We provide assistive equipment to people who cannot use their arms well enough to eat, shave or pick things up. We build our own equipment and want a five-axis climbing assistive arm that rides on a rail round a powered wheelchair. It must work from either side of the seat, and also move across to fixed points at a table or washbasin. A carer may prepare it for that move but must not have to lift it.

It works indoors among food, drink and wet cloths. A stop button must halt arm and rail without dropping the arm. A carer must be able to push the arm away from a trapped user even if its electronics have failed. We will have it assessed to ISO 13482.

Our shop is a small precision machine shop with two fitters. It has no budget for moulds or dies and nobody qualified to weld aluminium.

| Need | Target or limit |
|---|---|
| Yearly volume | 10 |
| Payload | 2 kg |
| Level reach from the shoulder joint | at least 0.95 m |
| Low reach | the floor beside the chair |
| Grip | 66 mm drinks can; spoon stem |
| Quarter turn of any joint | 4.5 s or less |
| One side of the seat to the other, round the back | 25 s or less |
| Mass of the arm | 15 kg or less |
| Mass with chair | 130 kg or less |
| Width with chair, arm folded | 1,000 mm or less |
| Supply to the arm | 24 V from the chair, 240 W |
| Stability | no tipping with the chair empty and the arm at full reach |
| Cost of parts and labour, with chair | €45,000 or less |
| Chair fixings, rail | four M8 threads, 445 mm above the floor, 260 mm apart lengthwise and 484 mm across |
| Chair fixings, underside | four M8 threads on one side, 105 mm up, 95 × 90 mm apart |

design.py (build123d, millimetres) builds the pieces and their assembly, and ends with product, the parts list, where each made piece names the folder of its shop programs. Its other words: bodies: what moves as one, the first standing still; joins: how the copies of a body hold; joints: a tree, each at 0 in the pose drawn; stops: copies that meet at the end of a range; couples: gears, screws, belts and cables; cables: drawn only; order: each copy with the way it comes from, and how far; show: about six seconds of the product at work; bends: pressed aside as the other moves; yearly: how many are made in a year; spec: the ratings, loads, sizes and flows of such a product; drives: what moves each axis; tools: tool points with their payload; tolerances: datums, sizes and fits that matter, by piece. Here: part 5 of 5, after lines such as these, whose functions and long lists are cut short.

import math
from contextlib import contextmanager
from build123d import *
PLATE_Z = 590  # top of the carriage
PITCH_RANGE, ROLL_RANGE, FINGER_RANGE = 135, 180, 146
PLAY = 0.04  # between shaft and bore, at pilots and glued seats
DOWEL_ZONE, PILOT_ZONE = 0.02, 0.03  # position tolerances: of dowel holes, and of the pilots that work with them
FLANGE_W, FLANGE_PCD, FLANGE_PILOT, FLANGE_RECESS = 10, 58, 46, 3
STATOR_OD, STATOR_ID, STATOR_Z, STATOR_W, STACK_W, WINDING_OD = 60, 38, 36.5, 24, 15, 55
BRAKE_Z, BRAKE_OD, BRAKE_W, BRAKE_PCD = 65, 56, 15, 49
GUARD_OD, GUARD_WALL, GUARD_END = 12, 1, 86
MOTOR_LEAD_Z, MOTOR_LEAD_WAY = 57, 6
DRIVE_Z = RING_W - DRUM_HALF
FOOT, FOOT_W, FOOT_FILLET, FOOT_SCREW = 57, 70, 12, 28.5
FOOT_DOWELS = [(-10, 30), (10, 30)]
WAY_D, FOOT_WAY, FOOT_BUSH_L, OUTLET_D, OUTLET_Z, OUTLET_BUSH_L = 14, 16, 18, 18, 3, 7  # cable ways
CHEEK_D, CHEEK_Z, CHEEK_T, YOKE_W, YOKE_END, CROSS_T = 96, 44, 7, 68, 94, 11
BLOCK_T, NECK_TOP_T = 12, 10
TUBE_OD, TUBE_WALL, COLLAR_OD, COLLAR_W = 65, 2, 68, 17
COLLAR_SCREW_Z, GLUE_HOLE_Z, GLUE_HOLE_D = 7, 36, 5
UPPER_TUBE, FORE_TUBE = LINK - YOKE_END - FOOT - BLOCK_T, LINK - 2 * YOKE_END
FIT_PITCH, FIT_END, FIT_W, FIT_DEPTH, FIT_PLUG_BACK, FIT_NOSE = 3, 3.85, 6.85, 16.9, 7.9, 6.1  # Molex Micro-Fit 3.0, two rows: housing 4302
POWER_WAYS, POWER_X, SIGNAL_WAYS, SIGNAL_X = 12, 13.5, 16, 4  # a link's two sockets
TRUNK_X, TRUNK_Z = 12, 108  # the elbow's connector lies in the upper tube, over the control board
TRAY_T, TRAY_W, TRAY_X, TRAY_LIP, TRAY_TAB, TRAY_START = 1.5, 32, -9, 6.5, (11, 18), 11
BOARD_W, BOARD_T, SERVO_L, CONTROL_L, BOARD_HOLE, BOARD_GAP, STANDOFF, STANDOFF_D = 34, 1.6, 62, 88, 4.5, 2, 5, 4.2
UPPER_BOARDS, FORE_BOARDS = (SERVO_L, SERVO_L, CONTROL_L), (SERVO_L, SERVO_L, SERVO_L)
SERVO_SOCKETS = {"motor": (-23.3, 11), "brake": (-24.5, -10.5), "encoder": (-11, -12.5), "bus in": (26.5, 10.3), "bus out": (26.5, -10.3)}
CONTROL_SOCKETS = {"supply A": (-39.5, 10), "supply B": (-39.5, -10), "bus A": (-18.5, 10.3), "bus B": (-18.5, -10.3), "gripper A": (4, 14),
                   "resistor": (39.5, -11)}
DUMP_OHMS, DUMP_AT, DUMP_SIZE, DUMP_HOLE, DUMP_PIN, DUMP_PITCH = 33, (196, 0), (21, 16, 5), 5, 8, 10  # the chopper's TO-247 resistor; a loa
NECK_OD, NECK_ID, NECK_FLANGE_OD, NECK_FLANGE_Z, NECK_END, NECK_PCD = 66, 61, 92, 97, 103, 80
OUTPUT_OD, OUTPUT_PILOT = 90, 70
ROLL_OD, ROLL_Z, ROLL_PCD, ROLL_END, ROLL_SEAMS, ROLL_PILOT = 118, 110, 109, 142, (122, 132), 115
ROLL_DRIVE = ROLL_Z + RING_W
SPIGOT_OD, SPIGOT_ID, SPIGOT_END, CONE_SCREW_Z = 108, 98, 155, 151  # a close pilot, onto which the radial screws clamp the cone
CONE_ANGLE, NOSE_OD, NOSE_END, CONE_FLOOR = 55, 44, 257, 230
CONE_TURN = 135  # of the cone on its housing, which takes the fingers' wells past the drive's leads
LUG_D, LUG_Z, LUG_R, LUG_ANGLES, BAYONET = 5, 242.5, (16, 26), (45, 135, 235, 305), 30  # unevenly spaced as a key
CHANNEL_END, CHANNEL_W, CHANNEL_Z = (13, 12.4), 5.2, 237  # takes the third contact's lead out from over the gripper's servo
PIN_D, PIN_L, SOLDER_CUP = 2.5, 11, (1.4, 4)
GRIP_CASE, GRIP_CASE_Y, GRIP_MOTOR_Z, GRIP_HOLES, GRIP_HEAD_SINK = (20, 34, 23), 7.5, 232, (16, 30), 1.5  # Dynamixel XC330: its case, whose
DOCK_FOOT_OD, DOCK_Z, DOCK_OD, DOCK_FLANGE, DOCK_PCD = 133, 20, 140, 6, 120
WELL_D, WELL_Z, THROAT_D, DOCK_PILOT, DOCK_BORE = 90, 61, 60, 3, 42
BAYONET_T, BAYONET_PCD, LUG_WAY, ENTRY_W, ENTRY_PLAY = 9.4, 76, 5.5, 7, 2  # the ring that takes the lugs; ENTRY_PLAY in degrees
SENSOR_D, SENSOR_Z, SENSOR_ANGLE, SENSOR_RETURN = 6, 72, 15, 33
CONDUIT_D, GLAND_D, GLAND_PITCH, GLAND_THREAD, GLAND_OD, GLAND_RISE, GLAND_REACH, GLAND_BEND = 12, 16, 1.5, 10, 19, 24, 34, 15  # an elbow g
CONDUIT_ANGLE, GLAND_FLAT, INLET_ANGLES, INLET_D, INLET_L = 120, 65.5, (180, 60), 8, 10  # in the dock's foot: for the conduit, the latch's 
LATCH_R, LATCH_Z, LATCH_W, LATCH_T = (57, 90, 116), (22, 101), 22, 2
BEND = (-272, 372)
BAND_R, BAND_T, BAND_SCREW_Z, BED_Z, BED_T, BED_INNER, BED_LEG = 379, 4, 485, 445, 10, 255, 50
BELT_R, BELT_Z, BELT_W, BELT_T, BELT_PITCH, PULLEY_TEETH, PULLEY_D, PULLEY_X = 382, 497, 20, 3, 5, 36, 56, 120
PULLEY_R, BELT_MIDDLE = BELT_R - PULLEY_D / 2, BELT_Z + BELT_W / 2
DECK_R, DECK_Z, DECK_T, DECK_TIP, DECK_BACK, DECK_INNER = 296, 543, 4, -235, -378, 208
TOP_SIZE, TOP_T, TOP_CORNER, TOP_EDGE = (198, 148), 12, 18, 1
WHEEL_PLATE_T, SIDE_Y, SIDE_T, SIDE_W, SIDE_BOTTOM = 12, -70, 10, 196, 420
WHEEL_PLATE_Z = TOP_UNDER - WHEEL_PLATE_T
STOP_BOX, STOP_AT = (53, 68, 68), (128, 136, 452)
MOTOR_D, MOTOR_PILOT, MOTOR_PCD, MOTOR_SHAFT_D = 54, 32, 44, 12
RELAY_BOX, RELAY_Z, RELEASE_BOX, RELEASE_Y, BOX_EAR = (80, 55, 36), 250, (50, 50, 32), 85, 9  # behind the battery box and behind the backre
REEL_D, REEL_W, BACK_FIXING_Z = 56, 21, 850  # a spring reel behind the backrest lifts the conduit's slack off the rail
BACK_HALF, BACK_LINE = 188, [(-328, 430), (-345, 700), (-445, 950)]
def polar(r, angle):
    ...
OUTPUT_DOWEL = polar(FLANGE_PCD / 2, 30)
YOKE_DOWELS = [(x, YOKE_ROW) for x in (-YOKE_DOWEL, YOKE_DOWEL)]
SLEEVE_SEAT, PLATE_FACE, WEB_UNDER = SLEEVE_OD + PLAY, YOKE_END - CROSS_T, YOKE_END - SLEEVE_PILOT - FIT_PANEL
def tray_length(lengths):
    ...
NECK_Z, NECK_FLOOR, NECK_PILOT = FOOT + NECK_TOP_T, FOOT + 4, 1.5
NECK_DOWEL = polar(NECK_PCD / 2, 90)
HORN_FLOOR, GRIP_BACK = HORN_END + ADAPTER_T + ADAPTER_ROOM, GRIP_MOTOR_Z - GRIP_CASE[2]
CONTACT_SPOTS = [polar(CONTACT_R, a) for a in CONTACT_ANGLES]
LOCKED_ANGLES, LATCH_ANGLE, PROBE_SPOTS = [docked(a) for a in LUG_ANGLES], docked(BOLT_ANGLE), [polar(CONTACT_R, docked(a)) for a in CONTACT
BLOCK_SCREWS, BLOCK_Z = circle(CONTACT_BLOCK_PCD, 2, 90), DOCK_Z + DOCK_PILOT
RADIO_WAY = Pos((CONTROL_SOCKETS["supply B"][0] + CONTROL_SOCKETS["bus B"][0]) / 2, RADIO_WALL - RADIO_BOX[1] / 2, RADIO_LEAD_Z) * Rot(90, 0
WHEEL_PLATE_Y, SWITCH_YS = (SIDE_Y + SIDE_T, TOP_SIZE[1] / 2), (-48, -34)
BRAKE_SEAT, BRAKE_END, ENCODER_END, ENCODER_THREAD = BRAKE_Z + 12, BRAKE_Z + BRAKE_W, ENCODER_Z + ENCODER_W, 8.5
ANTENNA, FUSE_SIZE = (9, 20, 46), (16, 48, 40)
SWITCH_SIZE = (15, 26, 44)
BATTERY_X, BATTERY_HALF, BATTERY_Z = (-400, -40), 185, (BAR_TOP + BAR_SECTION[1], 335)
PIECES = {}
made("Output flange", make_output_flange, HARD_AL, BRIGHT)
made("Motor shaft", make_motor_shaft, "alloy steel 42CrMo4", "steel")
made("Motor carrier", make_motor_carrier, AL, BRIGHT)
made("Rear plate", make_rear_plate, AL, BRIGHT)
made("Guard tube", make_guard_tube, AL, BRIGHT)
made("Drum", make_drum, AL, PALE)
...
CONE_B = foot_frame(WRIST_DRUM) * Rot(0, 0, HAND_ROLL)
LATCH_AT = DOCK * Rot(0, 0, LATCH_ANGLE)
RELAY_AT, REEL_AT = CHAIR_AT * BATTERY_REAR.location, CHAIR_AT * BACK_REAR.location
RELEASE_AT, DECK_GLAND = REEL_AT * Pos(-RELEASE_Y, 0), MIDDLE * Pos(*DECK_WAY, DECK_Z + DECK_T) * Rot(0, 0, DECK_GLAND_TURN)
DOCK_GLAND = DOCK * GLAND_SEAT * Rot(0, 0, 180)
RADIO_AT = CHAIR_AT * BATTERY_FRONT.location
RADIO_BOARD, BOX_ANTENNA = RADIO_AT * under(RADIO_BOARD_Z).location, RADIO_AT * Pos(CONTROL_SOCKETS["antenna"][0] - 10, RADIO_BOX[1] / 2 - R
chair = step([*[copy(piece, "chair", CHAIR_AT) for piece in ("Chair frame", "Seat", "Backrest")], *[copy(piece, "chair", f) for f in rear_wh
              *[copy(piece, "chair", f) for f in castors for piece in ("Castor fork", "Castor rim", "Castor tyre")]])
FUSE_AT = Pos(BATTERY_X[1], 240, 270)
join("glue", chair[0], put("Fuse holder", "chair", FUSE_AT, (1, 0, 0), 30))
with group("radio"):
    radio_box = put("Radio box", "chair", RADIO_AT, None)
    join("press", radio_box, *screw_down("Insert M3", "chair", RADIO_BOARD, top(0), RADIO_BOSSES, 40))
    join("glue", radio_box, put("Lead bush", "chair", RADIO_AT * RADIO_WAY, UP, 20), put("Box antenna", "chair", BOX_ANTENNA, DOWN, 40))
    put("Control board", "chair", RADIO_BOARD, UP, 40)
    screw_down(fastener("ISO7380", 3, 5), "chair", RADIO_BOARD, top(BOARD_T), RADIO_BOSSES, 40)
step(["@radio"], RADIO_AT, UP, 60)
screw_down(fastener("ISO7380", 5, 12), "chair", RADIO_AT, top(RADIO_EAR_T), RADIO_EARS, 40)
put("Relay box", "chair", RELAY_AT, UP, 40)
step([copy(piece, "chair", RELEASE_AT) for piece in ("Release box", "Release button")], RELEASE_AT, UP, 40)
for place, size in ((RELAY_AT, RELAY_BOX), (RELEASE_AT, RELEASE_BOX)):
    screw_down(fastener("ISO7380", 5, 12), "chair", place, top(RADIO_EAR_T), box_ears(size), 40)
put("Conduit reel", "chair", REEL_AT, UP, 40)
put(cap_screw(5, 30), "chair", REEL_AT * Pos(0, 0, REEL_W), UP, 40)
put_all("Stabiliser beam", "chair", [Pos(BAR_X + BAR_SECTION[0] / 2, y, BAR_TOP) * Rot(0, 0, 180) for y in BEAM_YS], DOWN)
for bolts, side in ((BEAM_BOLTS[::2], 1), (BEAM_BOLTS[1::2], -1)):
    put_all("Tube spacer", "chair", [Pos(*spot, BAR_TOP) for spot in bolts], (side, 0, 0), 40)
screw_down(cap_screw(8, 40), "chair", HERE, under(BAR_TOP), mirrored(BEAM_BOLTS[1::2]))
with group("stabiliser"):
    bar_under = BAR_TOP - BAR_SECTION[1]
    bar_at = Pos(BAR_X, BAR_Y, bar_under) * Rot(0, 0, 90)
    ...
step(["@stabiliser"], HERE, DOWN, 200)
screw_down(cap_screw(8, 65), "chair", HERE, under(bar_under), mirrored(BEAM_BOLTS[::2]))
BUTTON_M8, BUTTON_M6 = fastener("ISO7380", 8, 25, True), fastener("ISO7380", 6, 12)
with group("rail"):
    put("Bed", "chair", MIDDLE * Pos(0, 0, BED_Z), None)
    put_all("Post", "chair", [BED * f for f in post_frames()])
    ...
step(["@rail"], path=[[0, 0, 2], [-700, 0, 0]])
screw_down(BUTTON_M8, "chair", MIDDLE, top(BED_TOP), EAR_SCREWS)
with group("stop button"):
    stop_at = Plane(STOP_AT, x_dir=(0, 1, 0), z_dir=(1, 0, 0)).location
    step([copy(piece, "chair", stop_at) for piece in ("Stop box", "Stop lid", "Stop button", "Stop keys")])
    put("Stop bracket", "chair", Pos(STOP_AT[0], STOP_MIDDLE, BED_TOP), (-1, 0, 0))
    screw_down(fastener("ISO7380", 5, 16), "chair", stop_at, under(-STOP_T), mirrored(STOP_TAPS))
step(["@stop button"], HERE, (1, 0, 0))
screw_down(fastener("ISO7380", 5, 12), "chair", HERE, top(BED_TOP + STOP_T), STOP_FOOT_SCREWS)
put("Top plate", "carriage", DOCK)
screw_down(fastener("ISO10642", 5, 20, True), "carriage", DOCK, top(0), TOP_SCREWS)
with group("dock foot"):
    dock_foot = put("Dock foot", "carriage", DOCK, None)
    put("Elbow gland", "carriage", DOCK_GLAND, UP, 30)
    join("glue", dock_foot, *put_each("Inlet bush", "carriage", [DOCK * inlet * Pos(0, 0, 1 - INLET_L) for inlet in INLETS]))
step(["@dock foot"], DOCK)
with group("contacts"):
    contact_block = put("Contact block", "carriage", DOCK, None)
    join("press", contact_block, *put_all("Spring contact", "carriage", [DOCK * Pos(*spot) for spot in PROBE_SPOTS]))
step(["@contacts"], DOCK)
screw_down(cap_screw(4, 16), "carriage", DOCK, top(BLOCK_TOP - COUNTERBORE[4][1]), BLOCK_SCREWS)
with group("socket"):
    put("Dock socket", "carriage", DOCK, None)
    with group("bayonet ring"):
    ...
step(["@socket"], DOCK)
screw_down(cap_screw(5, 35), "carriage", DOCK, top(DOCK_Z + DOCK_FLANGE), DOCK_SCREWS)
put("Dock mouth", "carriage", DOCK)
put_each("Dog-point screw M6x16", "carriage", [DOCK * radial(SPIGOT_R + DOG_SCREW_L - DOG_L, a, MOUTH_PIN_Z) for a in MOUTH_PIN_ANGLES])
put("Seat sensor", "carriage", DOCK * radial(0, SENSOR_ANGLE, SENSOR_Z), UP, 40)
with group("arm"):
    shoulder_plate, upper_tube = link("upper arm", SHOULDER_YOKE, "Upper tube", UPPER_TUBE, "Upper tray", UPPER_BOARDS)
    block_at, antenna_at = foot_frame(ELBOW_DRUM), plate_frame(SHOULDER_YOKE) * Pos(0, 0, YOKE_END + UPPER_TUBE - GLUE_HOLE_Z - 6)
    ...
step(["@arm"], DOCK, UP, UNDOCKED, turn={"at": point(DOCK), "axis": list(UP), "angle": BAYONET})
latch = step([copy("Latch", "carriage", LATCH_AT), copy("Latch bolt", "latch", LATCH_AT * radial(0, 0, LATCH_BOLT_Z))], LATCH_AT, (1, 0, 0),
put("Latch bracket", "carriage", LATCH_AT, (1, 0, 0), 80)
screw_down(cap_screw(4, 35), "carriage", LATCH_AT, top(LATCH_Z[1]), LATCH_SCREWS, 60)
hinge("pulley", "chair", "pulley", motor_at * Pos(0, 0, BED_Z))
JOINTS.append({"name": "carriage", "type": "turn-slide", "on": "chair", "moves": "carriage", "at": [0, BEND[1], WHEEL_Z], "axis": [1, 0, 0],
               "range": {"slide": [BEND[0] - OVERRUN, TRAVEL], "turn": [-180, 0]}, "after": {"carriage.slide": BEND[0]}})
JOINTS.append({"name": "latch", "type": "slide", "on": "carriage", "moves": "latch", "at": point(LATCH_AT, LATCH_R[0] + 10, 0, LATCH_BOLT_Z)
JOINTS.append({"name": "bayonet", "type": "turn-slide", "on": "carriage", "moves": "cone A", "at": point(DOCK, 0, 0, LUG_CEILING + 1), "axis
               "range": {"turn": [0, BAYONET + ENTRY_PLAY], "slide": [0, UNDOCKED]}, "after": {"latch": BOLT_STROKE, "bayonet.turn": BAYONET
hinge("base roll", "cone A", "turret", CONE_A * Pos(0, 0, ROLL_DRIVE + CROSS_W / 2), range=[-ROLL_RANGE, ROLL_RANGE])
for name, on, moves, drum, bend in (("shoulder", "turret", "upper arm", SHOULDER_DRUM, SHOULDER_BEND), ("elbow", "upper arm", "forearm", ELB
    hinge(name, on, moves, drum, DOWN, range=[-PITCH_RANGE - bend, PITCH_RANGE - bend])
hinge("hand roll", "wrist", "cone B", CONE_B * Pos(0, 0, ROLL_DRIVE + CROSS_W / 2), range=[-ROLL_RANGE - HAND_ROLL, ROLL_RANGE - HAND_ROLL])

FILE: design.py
STOPS += [{"joint": "bayonet.turn", "at": angle, "between": [lugs_a[0], bayonet]} for angle in (0, BAYONET + ENTRY_PLAY)]
COUPLES.append({"follows": "pulley", "drive": "carriage.slide", "ratio": 360 / (PULLEY_TEETH * BELT_PITCH), "between": [pulley, jaw], "belt": belt})
DRIVES += [{"joint": "carriage.slide", "by": belt_motor, "rated": 280, "peak": 400, "speed": 85, "brake": True}, {"joint": "latch", "by": latch, "rated": 45, "peak": 60, "speed": 100}]


# ======== Cables; a lead is a list of stations (body, point, heading)
LEAD_D = {"motor": 3, "plus": 1.8, "minus": 1.8, "free": 1.8, "brake": 2, "encoder": 2.5, "gripper": 2.5, "bus": 3.5, "resistor": 1.5, "antenna": 1.1}
SOCKET_H = {"motor": 8, "supply": 8, "bus": 8, "brake": 8, "gripper": 8, "resistor": 8, "encoder": 6.3, "antenna": 3.2}  # with their plugs
BUNDLE_R, ANNULUS_R, OUTLET_R, OUTLET_SHIFT, RUN_X, RUN_Z, CORE_GAP, TRUNK_SLACK = 3.3, 41, 52, -2.2, 17, 122, 2, 215
LOOP = [(0, 66, OUTLET_Z), (-42, 66, 21), (-78, 72, 21), (-78, 76, -15), (-46, 70, -19), (-28, 64, -8)]  # slack of a joint that stands straight
LYING_LOOP = [(0, 66, OUTLET_Z), (34, 66, 21), (64, 24, 21), (64, 24, -17), (44, 64, -19), (28, 64, -8)]  # the same slack, lying on top of the wrist's drum
BENT_LOOP = [(0, 74, OUTLET_Z), (46, 64, 0), (72, 20, 0), (64, -12, 0)]
OWN_WAYS = {"motor": (POWER_X, -7), "brake": (POWER_X, -4), "encoder": (SIGNAL_X, -8)}  # where the leads of a joint's own drive lie in its two plugs, and those that only pass it
PASSING_WAYS = {"plus": (POWER_X, -1.2), "minus": (POWER_X, 1.2), "brake": (POWER_X, 4), "motor": (POWER_X, 7), "bus": (SIGNAL_X, 8), "free": (SIGNAL_X, -2), "gripper": (SIGNAL_X, 2.5),
                "encoder": (SIGNAL_X, 8)}
TRUNK_WAYS = {"bus": -6.5, "plus": -2.5, "minus": 0, "free": 2.5, "gripper": 6.5}


def spots(body, frame, *places):
    return [(body, (frame * Pos(*place)).position) for place in places]


def course(*pieces, widest=100):
    """The stations along a line of (body, point), whose corners are rounded as wide as their neighbours allow."""
    bodies, p = zip(*sum(pieces, []))
    runs = [b - a for a, b in zip(p, p[1:])]
    slopes = [0, *[math.tan(math.radians(a.get_angle(b)) / 2) for a, b in zip(runs, runs[1:])], 0]
    radii = [run.length / max(a + b, 1e-6) for run, a, b in zip(runs, slopes, slopes[1:])]
    stations = [(bodies[0], p[0], runs[0].normalized())]
    for k in range(1, len(p) - 1):
        a, b, r, slope = runs[k - 1].normalized(), runs[k].normalized(), min(radii[k - 1], radii[k], widest), slopes[k]
        middle = [(p[k] + (b - a).normalized() * r * (math.hypot(1, slope) - 1), (a + b).normalized())] if slope > 0.45 else []
        stations += [(bodies[k], *station) for station in ((p[k] - a * r * slope, a), *middle, (p[k] + b * r * slope, b))]
    return spliced(stations, [(bodies[-1], p[-1], runs[-1].normalized())])


def spliced(*leads):
    out = []
    for station in sum(leads, []):
        out += [station] if not out or (station[1] - out[-1][1]).length > 0.5 else []
    return out


def along(lead, middle):
    """Carries a lead on."""
    offset = lead[-1][1] - middle[0][1]
    apart, lead = offset.length, list(lead)
    for body, spot, heading in middle[1:]:
        offset = (offset - heading * offset.dot(heading)).normalized() * apart
        lead.append((body, spot + offset, heading))
    return lead


def plug(body, board, socket, shift=0):
    """Over a board's socket at the bundle's height, and down into it."""
    x, y = {**SERVO_SOCKETS, **CONTROL_SOCKETS}[socket]
    return spots(body, board, (x + shift, y, RUN_X - TRAY_X - STANDOFF), (x + shift, y, BOARD_T + SOCKET_H[socket.split()[0]]))


def pigtail(body, plate, cavity):
    """From its place on the back of a link's socket up to the bundle's height."""
    rear = PLATE_FACE + FIT_DEPTH
    return spots(body, plate, (*cavity, rear), (*cavity, rear + 4), (RUN_X, cavity[1], RUN_Z))


def trunk_lead(k, y):
    """From the back of the trunk's plug to the elbow drum's foot."""
    foot, x = polar(BUNDLE_R - 0.5, 180 - 360 * k / len(TRUNK_WAYS))
    back = TRUNK_Z - FIT_PLUG_BACK
    return course(spots("upper arm", block_at, (TRUNK_X, y, back), (TRUNK_X, y, back - 8), (x, FOOT_WAY + foot, FOOT + BLOCK_T + 4), (x, FOOT_WAY + foot, FOOT)))


def trunk_tail(y):
    """From the back of the trunk's socket into a hairpin, whose slack lets the pair come out through the elbow block."""
    rear = TRUNK_Z + FIT_DEPTH
    return spots("upper arm", block_at, (TRUNK_X, y, rear), (TRUNK_X, y, rear + 12), (RUN_X, 14 + y / 2, rear + 40), (RUN_X, 14 + y / 2, TRUNK_SLACK), (RUN_X, -10, TRUNK_SLACK))


def cable(d, lead, finish="black rubber"):
    CABLES.append({"d": d, "finish": finish, "through": [[body, [round(v, 2) for v in spot], [round(v, 4) for v in heading]] for body, spot, heading in lead]})


def roll_leads(body, frame, shell, neck):
    """The seven leads of an end, each from its part through the guard tube and the neck to the pitch drum's foot."""
    drive, cone, mouth_z, over = frame * Pos(0, 0, ROLL_DRIVE), frame * Rot(0, 0, CONE_TURN), GUARD_END - 2, GRIP_BACK - ROLL_DRIVE - 2.2
    inward, pin_end, level, channel = [(BUNDLE_R, over), (BUNDLE_R, mouth_z)], NOSE_END - PIN_L, ROLL_DRIVE + over, GRIP_MOTOR_Z + 2
    sections = {"motor": [(WINDING_OD / 2, MOTOR_LEAD_Z), (34, MOTOR_LEAD_Z), (45, MOTOR_LEAD_Z), (45, over - 11), (34, over), *inward], "plus": inward, "minus": inward,
                "brake": [(24, BRAKE_END), (24, over), *inward], "free": inward, "encoder": [(19, ENCODER_END), (19, over), *inward], "gripper": inward}
    starts = {name: [(*spot, pin_end), (*spot, level)] for name, spot in zip(("plus", "minus"), CONTACT_SPOTS)}
    starts["free"] = [(*CONTACT_SPOTS[2], pin_end), (*CONTACT_SPOTS[2], channel), (*CHANNEL_END, channel), (*CHANNEL_END, level)]
    starts["gripper"] = [(-GRIP_CASE[0] / 2 - out, 14, z) for out, z in ((0, GRIP_BACK + 12), (9, GRIP_BACK + 12), (9, level))]
    middle = course(spots(body, drive, (0, 0, mouth_z)), spots(shell, neck, (0, 0, NECK_FLANGE_Z + 5), (0, FOOT_WAY, NECK_Z + 6), (0, FOOT_WAY, FOOT)))
    return {name: along(course(spots(body, cone, *starts.get(name, [])), spots(body, drive * Rot(0, 0, 360 * k / len(sections)), *[(r, 0, z) for r, z in line])), middle)
            for k, (name, line) in enumerate(sections.items())}


def pitch_leads(shell, drum, body, plate, loop, passing):
    """Takes the passing leads round the motor, and these and the drum's own over the outside loop into the link's plugs."""
    r, side = ANNULUS_R, ANNULUS_R * math.tan(math.pi / 8)
    annulus = course(spots(shell, drum, (0, -FOOT, FOOT_WAY), (0, -r - 1, FOOT_WAY), (-side - 2, -r - 1, FOOT_WAY), (-r, -side, FOOT_WAY - 2), (-r, side, OUTLET_Z + 2),
                           (-21, 36, OUTLET_Z), (OUTLET_SHIFT, 38, OUTLET_Z), (OUTLET_SHIFT, OUTLET_R, OUTLET_Z)))
    motor_z, brake_z, encoder_z = DRIVE_Z + MOTOR_LEAD_Z, DRIVE_Z + BRAKE_Z + 4, DRIVE_Z + ENCODER_END
    lines = {"motor": [(WINDING_OD / 2, 0, motor_z), (34, 0, motor_z), (48, 0, motor_z), (39, 21, 9), (22, 35, 0), (4, 38, 0)],
             "brake": [(*polar(BRAKE_OD / 2, 20), brake_z), (*polar(43, 20), brake_z), (33, 31, 11), (19, 37, 3.2), (5.5, 39, 3.2)],
             "encoder": [(9, 0, encoder_z), (9, 0, encoder_z + 9), (26, 0, encoder_z + 9), (26, 0, brake_z), (47, 0, brake_z), (41, 24, 19), (22, 38, 6.4), (4, 40, 6.4)]}
    own = {name: course(spots(shell, drum, *line, (line[-1][0], OUTLET_R, line[-1][2]))) for name, line in lines.items()}
    outside = course(spots(shell, drum, (0, OUTLET_R, OUTLET_Z), *loop[:2]), spots(body, drum, *loop[2:]))
    leads = [(name, lead, OWN_WAYS[name]) for name, lead in own.items()] + [(name, along(lead, annulus), PASSING_WAYS[name]) for name, lead in passing.items()]
    for name, lead, cavity in leads:
        cable(LEAD_D[name], [*along(lead, outside), (*spots(body, plate, (*cavity, PLATE_FACE - FIT_PLUG_BACK))[0], Vector(way(plate)))])

# Supply: two 12 V batteries of the chair, 24 V -> three fuses. Minus is never switched.
#   10 A: stop button's first pole -> the relay in the relay box -> conduit -> the dock's "plus" contact.
#     The relay's coil (0.1 A) is in series with the seat switch and the latch's switch. So the contacts are dead in an empty dock, and while the cone's nose turns over them;
#     meanwhile the arm is fed at its other end.
#   5 A: stop button's second pole -> the belt motor's own drive (2 A), which runs its brake and encoder, reads both end sensors and the seat switch, and switches the latch
#     (1.7 A for a second). A short in the dock leaves all this working. A grey lead takes its 24 V and CAN to the radio box, whose control board passes the arm's orders on to it,
#     and draws the bolt only if the arm reports its other end locked. That board is the arm's, and uses only "supply B", "bus B" and "antenna".
#   5 A: past the stop button -> the release button behind the backrest -> conduit -> the dock's "free" contact. While a helper holds that button, it lifts the arm's five brakes
#     (3.5 A) without processor or RUN, and each board shorts its motor's windings: the arm can be pushed away, and sinks only slowly.
# Stop: the button opens both lines, which brakes the carriage and silences the radio box. In the arm, the line RUN is high only while a dock is live and that box's
#   call comes every 0.1 s; without RUN, gates on each servo board shut the bridge and drop the brake. So the button stops the arm also when another dock feeds it.
#   A bridge's fault or a processor's reset drops that axis' brake too.
# Transfer: a two-core lead takes the contact of the relay box's latching relay to the drive-inhibit input of the chair's controller. The belt motor's drive sets that relay before
#   the arm joins chair and wall, and resets it when one end is free again. It keeps its state without power, so the chair can't drive off with both ends docked, even after a stop.
# Arm: either cone's contacts, "plus", "minus" and "free" of 0.75 mm2 -> control board (an ideal diode for each end, fuse 8 A) -> "bus" with 24 V, CAN, RUN and FREE.
#   Control board: 3.3 V 1 A for processor and radio ("antenna"); 12 V 1 A and a data line for each "gripper"; from 31 V, a chopper into the brake "resistor" on the tray (29 W).
#   Servo boards, one an axis: three-phase bridge, 5 A peak ("motor"); brake output, 0.7 A and then pulsed ("brake"); 3.3 V 1 A and SPI for both absolute tracks ("encoder").
#   Upper arm: base roll and shoulder on bus A. Forearm: elbow, wrist and hand roll on bus B. Board plugs take 3 A a contact, and as many contacts a pole as that needs.
# Each joint's leads are threaded with bare crimp contacts, which then snap into its two plugs, one for power and one for signals. Behind the sockets, each link has a harness of its own.
base_servo, shoulder_servo, control = board_frames(SHOULDER_YOKE, UPPER_BOARDS)
elbow_servo, wrist_servo, hand_servo = board_frames(ELBOW_YOKE, FORE_BOARDS)
pitch_leads("turret", SHOULDER_DRUM, "upper arm", UPPER, LOOP, roll_leads("cone A", CONE_A, "turret", foot_frame(SHOULDER_DRUM)))
pitch_leads("upper arm", ELBOW_DRUM, "forearm", FORE, BENT_LOOP, {name: trunk_lead(k, y) for k, (name, y) in enumerate(TRUNK_WAYS.items())})
pitch_leads("wrist", WRIST_DRUM, "forearm", WRIST_PLATE, LYING_LOOP, roll_leads("cone B", CONE_B, "wrist", foot_frame(WRIST_DRUM)))
for body, plate, ways, servo in (("upper arm", UPPER, PASSING_WAYS, base_servo), ("upper arm", UPPER, OWN_WAYS, shoulder_servo), ("forearm", FORE, OWN_WAYS, elbow_servo),
                                 ("forearm", WRIST_PLATE, PASSING_WAYS, hand_servo), ("forearm", WRIST_PLATE, OWN_WAYS, wrist_servo)):
    for name in OWN_WAYS:
        cable(LEAD_D[name], course(pigtail(body, plate, ways[name]), plug(body, servo, name)))
for name, kind, shift in (("plus", "supply", -CORE_GAP), ("minus", "supply", 0), ("free", "supply", CORE_GAP), ("gripper", "gripper", 0)):
    cable(LEAD_D[name], course(pigtail("upper arm", UPPER, PASSING_WAYS[name]), plug("upper arm", control, f"{kind} A", shift)))
    cable(LEAD_D[name], course(pigtail("forearm", WRIST_PLATE, PASSING_WAYS[name]), pigtail("forearm", FORE, PASSING_WAYS[name])[::-1]))
    cable(LEAD_D[name], course(trunk_tail(TRUNK_WAYS[name]), plug("upper arm", control, f"{kind} B", shift)))
cable(LEAD_D["bus"], course(trunk_tail(TRUNK_WAYS["bus"]), plug("upper arm", control, "bus B")))
cable(LEAD_D["bus"], course(pigtail("forearm", FORE, PASSING_WAYS["bus"]), plug("forearm", hand_servo, "bus in")))
for body, source, socket_name, servo in (("upper arm", control, "bus A", shoulder_servo), ("upper arm", shoulder_servo, "bus out", base_servo),
                                         ("forearm", hand_servo, "bus out", wrist_servo), ("forearm", wrist_servo, "bus out", elbow_servo)):
    cable(LEAD_D["bus"], course(plug(body, source, socket_name)[::-1], plug(body, servo, "bus in")))
glue_hole = UPPER * Pos(0, 0, YOKE_END + UPPER_TUBE - GLUE_HOLE_Z)
cable(LEAD_D["antenna"], course(plug("upper arm", control, "antenna")[::-1], spots("upper arm", glue_hole, (RUN_X + 5, 0, 0), (TUBE_OD / 2, 0, 0))))
pin_end, tray_end = DUMP_AT[0] - DUMP_HOLE + DUMP_SIZE[0] + DUMP_PIN, tray_length(UPPER_BOARDS) + 9
for side in (-1, 1):
    pin_y, pin_z = side * DUMP_PITCH / 2, -DUMP_SIZE[2] / 2
    cable(LEAD_D["resistor"], course(spots("upper arm", tray_frame(SHOULDER_YOKE), (pin_end, pin_y, pin_z), (tray_end, pin_y, pin_z), (tray_end, pin_y, RUN_X - TRAY_X)),
                                     plug("upper arm", control, "resistor", side * CORE_GAP / 2)))

stop_under, battery_front, deck_top = (STOP_AT[0] + 17, STOP_AT[2] - STOP_BOX[2] / 2), BATTERY_X[1], DECK_Z + DECK_T
motor_y, conduit_z, relay_top, relay_middle = BEND[1] - PULLEY_R, DOCK_Z / 2, RELAY_BOX[1] / 2, RELAY_BOX[2] / 2
cable(7, course(spots("chair", FUSE_AT, (0, 0, -70), (40, 0, -70), (FUSE_SIZE[0] / 2, 0, 0))))
cable(7, course(spots("chair", FUSE_AT, (FUSE_SIZE[0] / 2, 0, FUSE_SIZE[2])), spots("chair", HERE, (battery_front + FUSE_SIZE[0] / 2, 240, 372), (stop_under[0], 240, 372), (stop_under[0], 152, 372), (stop_under[0], 152, stop_under[1]))))
cable(7, course(spots("chair", HERE, (stop_under[0], 120, stop_under[1]), (stop_under[0], 120, 385), (PULLEY_X, 80, 385), (PULLEY_X, motor_y + MOTOR_D / 2, 385))))
radio_way = RADIO_AT * RADIO_WAY
cable(LEAD_D["bus"], course(spots("chair", HERE, (PULLEY_X - MOTOR_D / 2, motor_y, 350), (40, motor_y, 350), (-42, 60, 330), (-70, 60, 225), (-100, 60, 150), (-70, 130, 115), (-25, 180, 115)),
                            spots("chair", radio_way, (0, 0, 115), (0, 0, 0)), widest=60), "grey plastic")
for name in ("supply B", "bus B"):
    cable(LEAD_D["brake"], course(spots("chair", radio_way, (0, 0, 0), (0, 0, -6)), plug("chair", RADIO_BOARD, name)))
cable(LEAD_D["antenna"], course(plug("chair", RADIO_BOARD, "antenna")[::-1], spots("chair", BOX_ANTENNA, (10, -0.5, -2))))
cable(10, course(spots("chair", HERE, (PULLEY_X - MOTOR_D / 2 + 1, motor_y, 418), (50, motor_y, 418), (-20, 60, 418), (-440, 60, 418), (-440, 250, 418)),
                 spots("chair", RELAY_AT, (24, 140, relay_middle), (24, relay_top, relay_middle)), widest=70))
cable(10, course(spots("chair", RELAY_AT, (0, relay_top, relay_middle), (0, 100, relay_middle)), spots("chair", DECK_GLAND, (0, 0, -120), (0, 0, -GLAND_THREAD))))
inhibit_y = -relay_top - 30  # where the inhibit lead enters the chair's battery box
cable(4, course(spots("chair", RELAY_AT, (0, -relay_top, relay_middle), (0, inhibit_y, relay_middle), (0, inhibit_y, 0))))
behind_back = (DECK_BACK + 10, BEND[1] + RELEASE_Y)
cable(5, course(spots("chair", RELAY_AT, (-24, relay_top, relay_middle), (-24, 100, relay_middle)), spots("chair", HERE, (*behind_back, BED_Z - 30), (*behind_back, BACK_LINE[1][1] - 10)),
                spots("chair", RELEASE_AT, (0, -90, 10), (0, -RELEASE_BOX[1] / 2, 10))))
# The conduit is 1 m long, and clamped in a gland at each end. The far leg takes 0.7 m of it; the reel's cord holds the rest up in a bight behind the backrest
reel_cord = (REEL_AT * Pos(0, -REEL_D / 2, REEL_W / 2)).position
bight = (reel_cord.X, reel_cord.Y, 720)
cable(CONDUIT_D, course(spots("chair", DECK_GLAND, (GLAND_REACH - 6, 0, GLAND_RISE), (GLAND_REACH + 2, 0, GLAND_RISE), (GLAND_REACH + 50, 0, GLAND_RISE)),
                        spots("chair", HERE, (bight[0], bight[1] + 55, bight[2]), (bight[0], bight[1] - 55, bight[2]), (-400, 290, deck_top + CONDUIT_D), (-400, 205, deck_top + CONDUIT_D), (-350, 145, 630)),
                        spots("carriage", HERE, (-230, 150, 695), (-110, 125, 730)), spots("carriage", DOCK_GLAND, (GLAND_REACH + 60, 0, GLAND_RISE), (GLAND_REACH - 6, 0, GLAND_RISE)), widest=70))
cable(1.5, course(spots("chair", HERE, tuple(reel_cord), bight)))
elbow_way = course(spots("carriage", DOCK_GLAND, (0, 0, DOCK_BORE / 2 - GLAND_FLAT), (0, 0, GLAND_RISE), (GLAND_REACH - 6, 0, GLAND_RISE)), widest=GLAND_BEND)
loop_r, switch_x, switch_z, behind = DOCK_OD / 2 + 26, SIDE_W / 2 + 5, WHEEL_PLATE_Z, TOP_SIZE[1] / 2 + 4
latch_inlet, sensor_inlet = [DOCK * Rot(0, 0, angle) * Pos(0, 0, conduit_z) for angle in INLET_ANGLES]
dock_leads = [(5, "white plastic", spots("carriage", DOCK * Rot(0, 0, SENSOR_ANGLE), (DOCK_OD / 2, 0, SENSOR_Z), (loop_r, 0, SENSOR_Z), (loop_r, 0, SENSOR_RETURN), (16, 0, SENSOR_RETURN), (0, 0, BLOCK_Z - 9))),
              (4, "black rubber", spots("carriage", LATCH_AT, (100, 1 - LATCH_W / 2, 42), (100, -40, 42), (100, -40, conduit_z)) + spots("carriage", latch_inlet, (100, 0, 0), (6, 0, 0)))]
for side in (-1, 1):
    dock_leads.append((3, "grey plastic", spots("carriage", HERE, (side * switch_x, (sum(SWITCH_YS) + SWITCH_SIZE[1]) / 2, switch_z), (side * switch_x, behind, switch_z), (50 + side * 30, behind, switch_z),
                                                (50 + side * 20, behind + 14, PLATE_Z + conduit_z)) + spots("carriage", sensor_inlet, (90, -side * 1.5, 0), (6, -side * 1.5, 0))))
dock_leads += [(LEAD_D["plus"], "black rubber", spots("carriage", DOCK, (x, y, BLOCK_Z), (x, y, conduit_z))) for x, y in PROBE_SPOTS]
turn = 0
for d, finish, line in dock_leads:  # side by side round the gland's bore, into the conduit
    ring_r = (CONDUIT_D - d) / 2 - 0.3
    turn += math.degrees(math.asin(d / 2 / ring_r))
    entry = [(*polar(ring_r, turn), DOCK_BORE / 2 - GLAND_FLAT - inside) for inside in (6, 0)]
    cable(d, along(course(line, spots("carriage", DOCK_GLAND, *entry), widest=20), elbow_way), finish)
    turn += math.degrees(math.asin(d / 2 / ring_r))

def copies(piece):
    shape = PIECES[piece][0]()
    return [place * shape for place in PLACES[piece]]


def held(dowels, pilots=()):
    """Close positions for these dowel holes and pilots, each named by a point in it or on it."""
    return {"features": [{"at": [round(v, 2) for v in spot], "position": zone} for spots, zone in ((dowels, DOWEL_ZONE), (pilots, PILOT_ZONE)) for spot in spots]}


TOLERANCES = {
    "Output flange": held([(*OUTPUT_DOWEL, 2)], [(FLANGE_PILOT / 2, 0, 2)]),
    "Drum": held([(x, 2 - FOOT, z) for x, z in FOOT_DOWELS]),
    "Near cheek": held([(*spot, CHEEK_Z + 2) for spot in YOKE_DOWELS]),
    "Far cheek": held([(*spot, -CHEEK_Z - 2) for spot in (*YOKE_DOWELS, OUTPUT_DOWEL)], [((FLANGE_PILOT - PLAY) / 2, 0, DRIVE_Z + 1)]),
    "Cross plate": held([(x, side * (CHEEK_Z - 2), z) for x, z in YOKE_DOWELS for side in (-1, 1)]),
    "Elbow block": held([(*spot, FOOT + 2) for spot in FOOT_DOWELS]),
    "Neck": held([*[(*spot, FOOT + 2) for spot in FOOT_DOWELS], (*NECK_DOWEL, NECK_END - 2)], [((OUTPUT_PILOT - PLAY) / 2, 0, NECK_END + 0.5)]),
    "Roll output": held([(*NECK_DOWEL, NECK_END + 2), (*OUTPUT_DOWEL, ROLL_Z)], [(OUTPUT_PILOT / 2, 0, NECK_END + 1), ((FLANGE_PILOT - PLAY) / 2, 0, ROLL_DRIVE + 1)]),
    "Roll housing": {"features": [{"at": [(SPIGOT_OD - PLAY) / 2, 0, CONE_SCREW_Z], "size": "h7"}]},
    "Cone": {"features": [{"at": [SPIGOT_OD / 2, 0, CONE_SCREW_Z], "size": "H7"}]},
}

if __name__ == "__main__":
    assembly = Compound(children=[
        *copies("Output flange"),  # Output flange
        *copies("Motor shaft"),  # Motor shaft
        *copies("Motor carrier"),  # Motor carrier
        *copies("Rear plate"),  # Rear plate
        *copies("Guard tube"),  # Guard tube
        *copies("Drum"),  # Drum
        *copies("Drum ring"),  # Drum ring
        *copies("Near cheek"),  # Near cheek
        *copies("Far cheek"),  # Far cheek
        *copies("Cap"),  # Cap
        *copies("Cross plate"),  # Cross plate
        *copies("Elbow block"),  # Elbow block
        *copies("Sleeve"),  # Sleeve
        *copies("Collar"),  # Collar
        *copies("Upper tray"),  # Upper tray
        *copies("Forearm tray"),  # Forearm tray
        *copies("Servo board"),  # Servo board
        *copies("Control board"),  # Control board
        *copies("Neck"),  # Neck
        *copies("Roll output"),  # Roll output
        *copies("Roll cover"),  # Roll cover
        *copies("Roll housing"),  # Roll housing
        *copies("Cone"),  # Cone
        *copies("Finger well"),  # Finger well
        *copies("Thrust plate"),  # Thrust plate
        *copies("Contact bush"),  # Contact bush
        *copies("Contact pin"),  # Contact pin
        *copies("Finger plate"),  # Finger plate
        *copies("Finger pad"),  # Finger pad
        *copies("Thumb pad"),  # Thumb pad
        *copies("Hood"),  # Hood
        *copies("Dock socket"),  # Dock socket
        *copies("Bayonet ring"),  # Bayonet ring
        *copies("Dock mouth"),  # Dock mouth
        *copies("Dock foot"),  # Dock foot
        *copies("Contact block"),  # Contact block
        *copies("Latch bracket"),  # Latch bracket
        *copies("Rail"),  # Rail
        *copies("Post"),  # Post
        *copies("Band"),  # Band
        *copies("Hatch"),  # Hatch
        *copies("Bed"),  # Bed
        *copies("Bearing tower"),  # Bearing tower
        *copies("Guide stud"),  # Guide stud
        *copies("Idler stud"),  # Idler stud
        *copies("Guide roller"),  # Guide roller
        *copies("Deck"),  # Deck
        *copies("End cover"),  # End cover
        *copies("Idler cover"),  # Idler cover
        *copies("Radio box"),  # Radio box
        *copies("Stop bracket"),  # Stop bracket
        *copies("Top plate"),  # Top plate
        *copies("Wheel plate"),  # Wheel plate
        *copies("Side plate"),  # Side plate
        *copies("Tee plate"),  # Tee plate
        *copies("Roller bar"),  # Roller bar
        *copies("Belt clamp"),  # Belt clamp
        *copies("Clamp plate"),  # Clamp plate
        *copies("Stabiliser bar"),  # Stabiliser bar
        *copies("Stabiliser beam"),  # Stabiliser beam
        *copies("Worm shaft"),  # Worm shaft
        *copies("Circular spline"),  # Circular spline
        *copies("Flexspline"),  # Flexspline
        *copies("Wave generator"),  # Wave generator
        *copies("Stator"),  # Stator
        *copies("Rotor"),  # Rotor
        *copies("Brake"),  # Brake
        *copies("Brake disc"),  # Brake disc
        *copies("Encoder"),  # Encoder
        *copies("Encoder motor ring"),  # Encoder motor ring
        *copies("Encoder output ring"),  # Encoder output ring
        *copies("Output bearing inner ring"),  # Output bearing inner ring
        *copies("Output bearing outer ring"),  # Output bearing outer ring
        *copies("Support bearing inner ring"),  # Support bearing inner ring
        *copies("Support bearing outer ring"),  # Support bearing outer ring
        *copies("Front bearing inner ring"),  # Front bearing inner ring
        *copies("Front bearing outer ring"),  # Front bearing outer ring
        *copies("Rear bearing inner ring"),  # Rear bearing inner ring
        *copies("Rear bearing outer ring"),  # Rear bearing outer ring
        *copies("Pulley bearing inner ring"),  # Pulley bearing inner ring
        *copies("Pulley bearing outer ring"),  # Pulley bearing outer ring
        *copies("Guide bearing inner ring"),  # Guide bearing inner ring
        *copies("Guide bearing outer ring"),  # Guide bearing outer ring
        *copies("Steady bush"),  # Steady bush
        *copies("Wave washer"),  # Wave washer
        *copies("Lip seal"),  # Lip seal
        *copies("Upper tube"),  # Upper tube
        *copies("Forearm tube"),  # Forearm tube
        *copies("Standoff"),  # Standoff
        *copies("Thermal pad"),  # Thermal pad
        *copies("Brake resistor"),  # Brake resistor
        *copies("Antenna"),  # Antenna
        *copies("Box antenna"),  # Box antenna
        *copies("Insert M3"),  # Insert M3
        *copies("Gripper motor"),  # Gripper motor
        *copies("Gripper motor shaft"),  # Gripper motor shaft
        *copies("Shaft seal"),  # Shaft seal
        *copies("Worm"),  # Worm
        *copies("Worm wheel"),  # Worm wheel
        *copies("Thrust washer"),  # Thrust washer
        *copies("Spring contact"),  # Spring contact
        *copies("Seat sensor"),  # Seat sensor
        *copies("Spring stack"),  # Spring stack
        *copies("Shoulder screw"),  # Shoulder screw
        *copies("Dog-point screw M6x16"),  # Dog-point screw M6x16
        *copies("Latch"),  # Latch
        *copies("Latch bolt"),  # Latch bolt
        *copies("Latch bush"),  # Latch bush
        *copies("Vee wheel"),  # Vee wheel
        *copies("Wheel stud"),  # Wheel stud
        *copies("Follower"),  # Follower
        *copies("Follower stud"),  # Follower stud
        *copies("Belt roller"),  # Belt roller
        *copies("Belt roller stud"),  # Belt roller stud
        *copies("End sensor"),  # End sensor
        *copies("Belt"),  # Belt
        *copies("Pulley"),  # Pulley
        *copies("Belt motor"),  # Belt motor
        *copies("Belt motor shaft"),  # Belt motor shaft
        *copies("Buffer"),  # Buffer
        *copies("Elbow gland"),  # Elbow gland
        *copies("Gland nut"),  # Gland nut
        *copies("Conduit reel"),  # Conduit reel
        *copies("Relay box"),  # Relay box
        *copies("Release box"),  # Release box
        *copies("Release button"),  # Release button
        *copies("Stop box"),  # Stop box
        *copies("Stop lid"),  # Stop lid
        *copies("Stop button"),  # Stop button
        *copies("Stop keys"),  # Stop keys
        *copies("Leveller"),  # Leveller
        *copies("Cover sleeve"),  # Cover sleeve
        *copies("Washer M6"),  # Washer M6
        *copies("Idler washer"),  # Idler washer
        *copies("Jack screw"),  # Jack screw
        *copies("Cover peg"),  # Cover peg
        *copies("Tube plug"),  # Tube plug
        *copies("Tube spacer"),  # Tube spacer
        *copies("Leveller spacer"),  # Leveller spacer

        *copies("Outlet bush"),  # Outlet bush
        *copies("Foot bush"),  # Foot bush
        *copies("Lead bush"),  # Lead bush
        *copies("Inlet bush"),  # Inlet bush
        *copies("Antenna bush"),  # Antenna bush
        *copies("Link socket"),  # Link socket
        *copies("Link plug"),  # Link plug
        *copies("Signal socket"),  # Signal socket
        *copies("Signal plug"),  # Signal plug
        *copies("Trunk plug"),  # Trunk plug
        *copies("Trunk socket"),  # Trunk socket
        *copies("Fuse holder"),  # Fuse holder
        *copies("Nut M12"),  # Nut M12
        *copies("Nut M3"),  # Nut M3
        *copies("Stem cap"),  # Stem cap
        *copies("Chair frame"),  # Chair frame
        *copies("Seat"),  # Seat
        *copies("Backrest"),  # Backrest
        *copies("Drive tyre"),  # Drive tyre
        *copies("Drive rim"),  # Drive rim
        *copies("Castor tyre"),  # Castor tyre
        *copies("Castor rim"),  # Castor rim
        *copies("Castor fork"),  # Castor fork
        *copies("Button screw M3x5"),  # Button screw M3x5
        *copies("Button screw M5x12"),  # Button screw M5x12
        *copies("Cap screw M5x30"),  # Cap screw M5x30
        *copies("Cap screw M8x40"),  # Cap screw M8x40
        *copies("Cap screw M8x65"),  # Cap screw M8x65
        *copies("Stainless button screw M8x25"),  # Stainless button screw M8x25
        *copies("Button screw M6x12"),  # Button screw M6x12
        *copies("Cap screw M8x30"),  # Cap screw M8x30
        *copies("Cap screw M5x25"),  # Cap screw M5x25
        *copies("Set screw M4x12"),  # Set screw M4x12
        *copies("Stainless countersunk screw M4x12"),  # Stainless countersunk screw M4x12
        *copies("Dowel 10x32"),  # Dowel 10x32
        *copies("Stainless button screw M6x12"),  # Stainless button screw M6x12
        *copies("Cap screw M3x30"),  # Cap screw M3x30
        *copies("Cap screw M8x16"),  # Cap screw M8x16
        *copies("Stainless cap screw M5x14"),  # Stainless cap screw M5x14
        *copies("Countersunk screw M5x16"),  # Countersunk screw M5x16
        *copies("Stainless button screw M4x8"),  # Stainless button screw M4x8
        *copies("Cap screw M3x20"),  # Cap screw M3x20
        *copies("Button screw M5x16"),  # Button screw M5x16
        *copies("Stainless countersunk screw M5x20"),  # Stainless countersunk screw M5x20
        *copies("Cap screw M4x16"),  # Cap screw M4x16
        *copies("Cap screw M5x35"),  # Cap screw M5x35
        *copies("Set screw M4x8"),  # Set screw M4x8
        *copies("Button screw M3x10"),  # Button screw M3x10
        *copies("Button screw M4x5"),  # Button screw M4x5
        *copies("Dowel 4x12"),  # Dowel 4x12
        *copies("Dowel 4x10"),  # Dowel 4x10
        *copies("Cap screw M4x10"),  # Cap screw M4x10
        *copies("Cap screw M3x10"),  # Cap screw M3x10
        *copies("Spring pin 3x14"),  # Spring pin 3x14
        *copies("Spring pin 4x10"),  # Spring pin 4x10
        *copies("Cap screw M3x8"),  # Cap screw M3x8
        *copies("Cap screw M3x16"),  # Cap screw M3x16
        *copies("Cap screw M3x6"),  # Cap screw M3x6
        *copies("Set screw M2x6"),  # Set screw M2x6
        *copies("Cap screw M2.5x16"),  # Cap screw M2.5x16
        *copies("Cap screw M5x18"),  # Cap screw M5x18
        *copies("Cap screw M5x14"),  # Cap screw M5x14
        *copies("Dowel 4x14"),  # Dowel 4x14
        *copies("Cap screw M4x12"),  # Cap screw M4x12
        *copies("Dowel 5x10"),  # Dowel 5x10
        *copies("Countersunk screw M2x4"),  # Countersunk screw M2x4
        *copies("Cap screw M2x25"),  # Cap screw M2x25
        *copies("Dowel 2x16"),  # Dowel 2x16
        *copies("Dowel 3x30"),  # Dowel 3x30
        *copies("Countersunk screw M3x10"),  # Countersunk screw M3x10
        *copies("Cap screw M4x35"),  # Cap screw M4x35
    ])

product = {
    "name": "Climbing five-axis assistive arm on its wheelchair rail",
    "yearly": 10,
    "pieces": {name: PIECES[name][1] for name in PLACES},
    "bodies": BODIES, "joins": JOINS, "joints": JOINTS, "stops": STOPS, "couples": COUPLES, "bends": [[belt, jaw], [belt, clamp]], "drives": DRIVES, "cables": CABLES, "order": ORDER[0],
    "tolerances": TOLERANCES,
    "tools": [{"on": cone_b, "at": point(CONE_B, 0, 0, NOSE_END + 33), "payload_kg": 2}],
    "show": [{"move": {"carriage.slide": BEND[0], "base roll": 135, "wrist": 20}, "seconds": 1.3},
             {"move": {"carriage.turn": -30, "shoulder": 95, "elbow": -70, "wrist": 32, "finger B1": 85}, "seconds": 1.5},
             {"move": {"finger B1": FINGER_RANGE}, "seconds": 0.5},
             {"move": {"carriage.turn": 0, "shoulder": 10, "elbow": -15, "wrist": -28, "hand roll": 90}, "seconds": 1.4},
             {"move": {"carriage.slide": 0, "base roll": -50, "shoulder": -25, "elbow": -5, "wrist": 10, "hand roll": -60}, "seconds": 1.5}],
    "spec": {"grams": 115000, "volts": 24, "watts": 240},
}
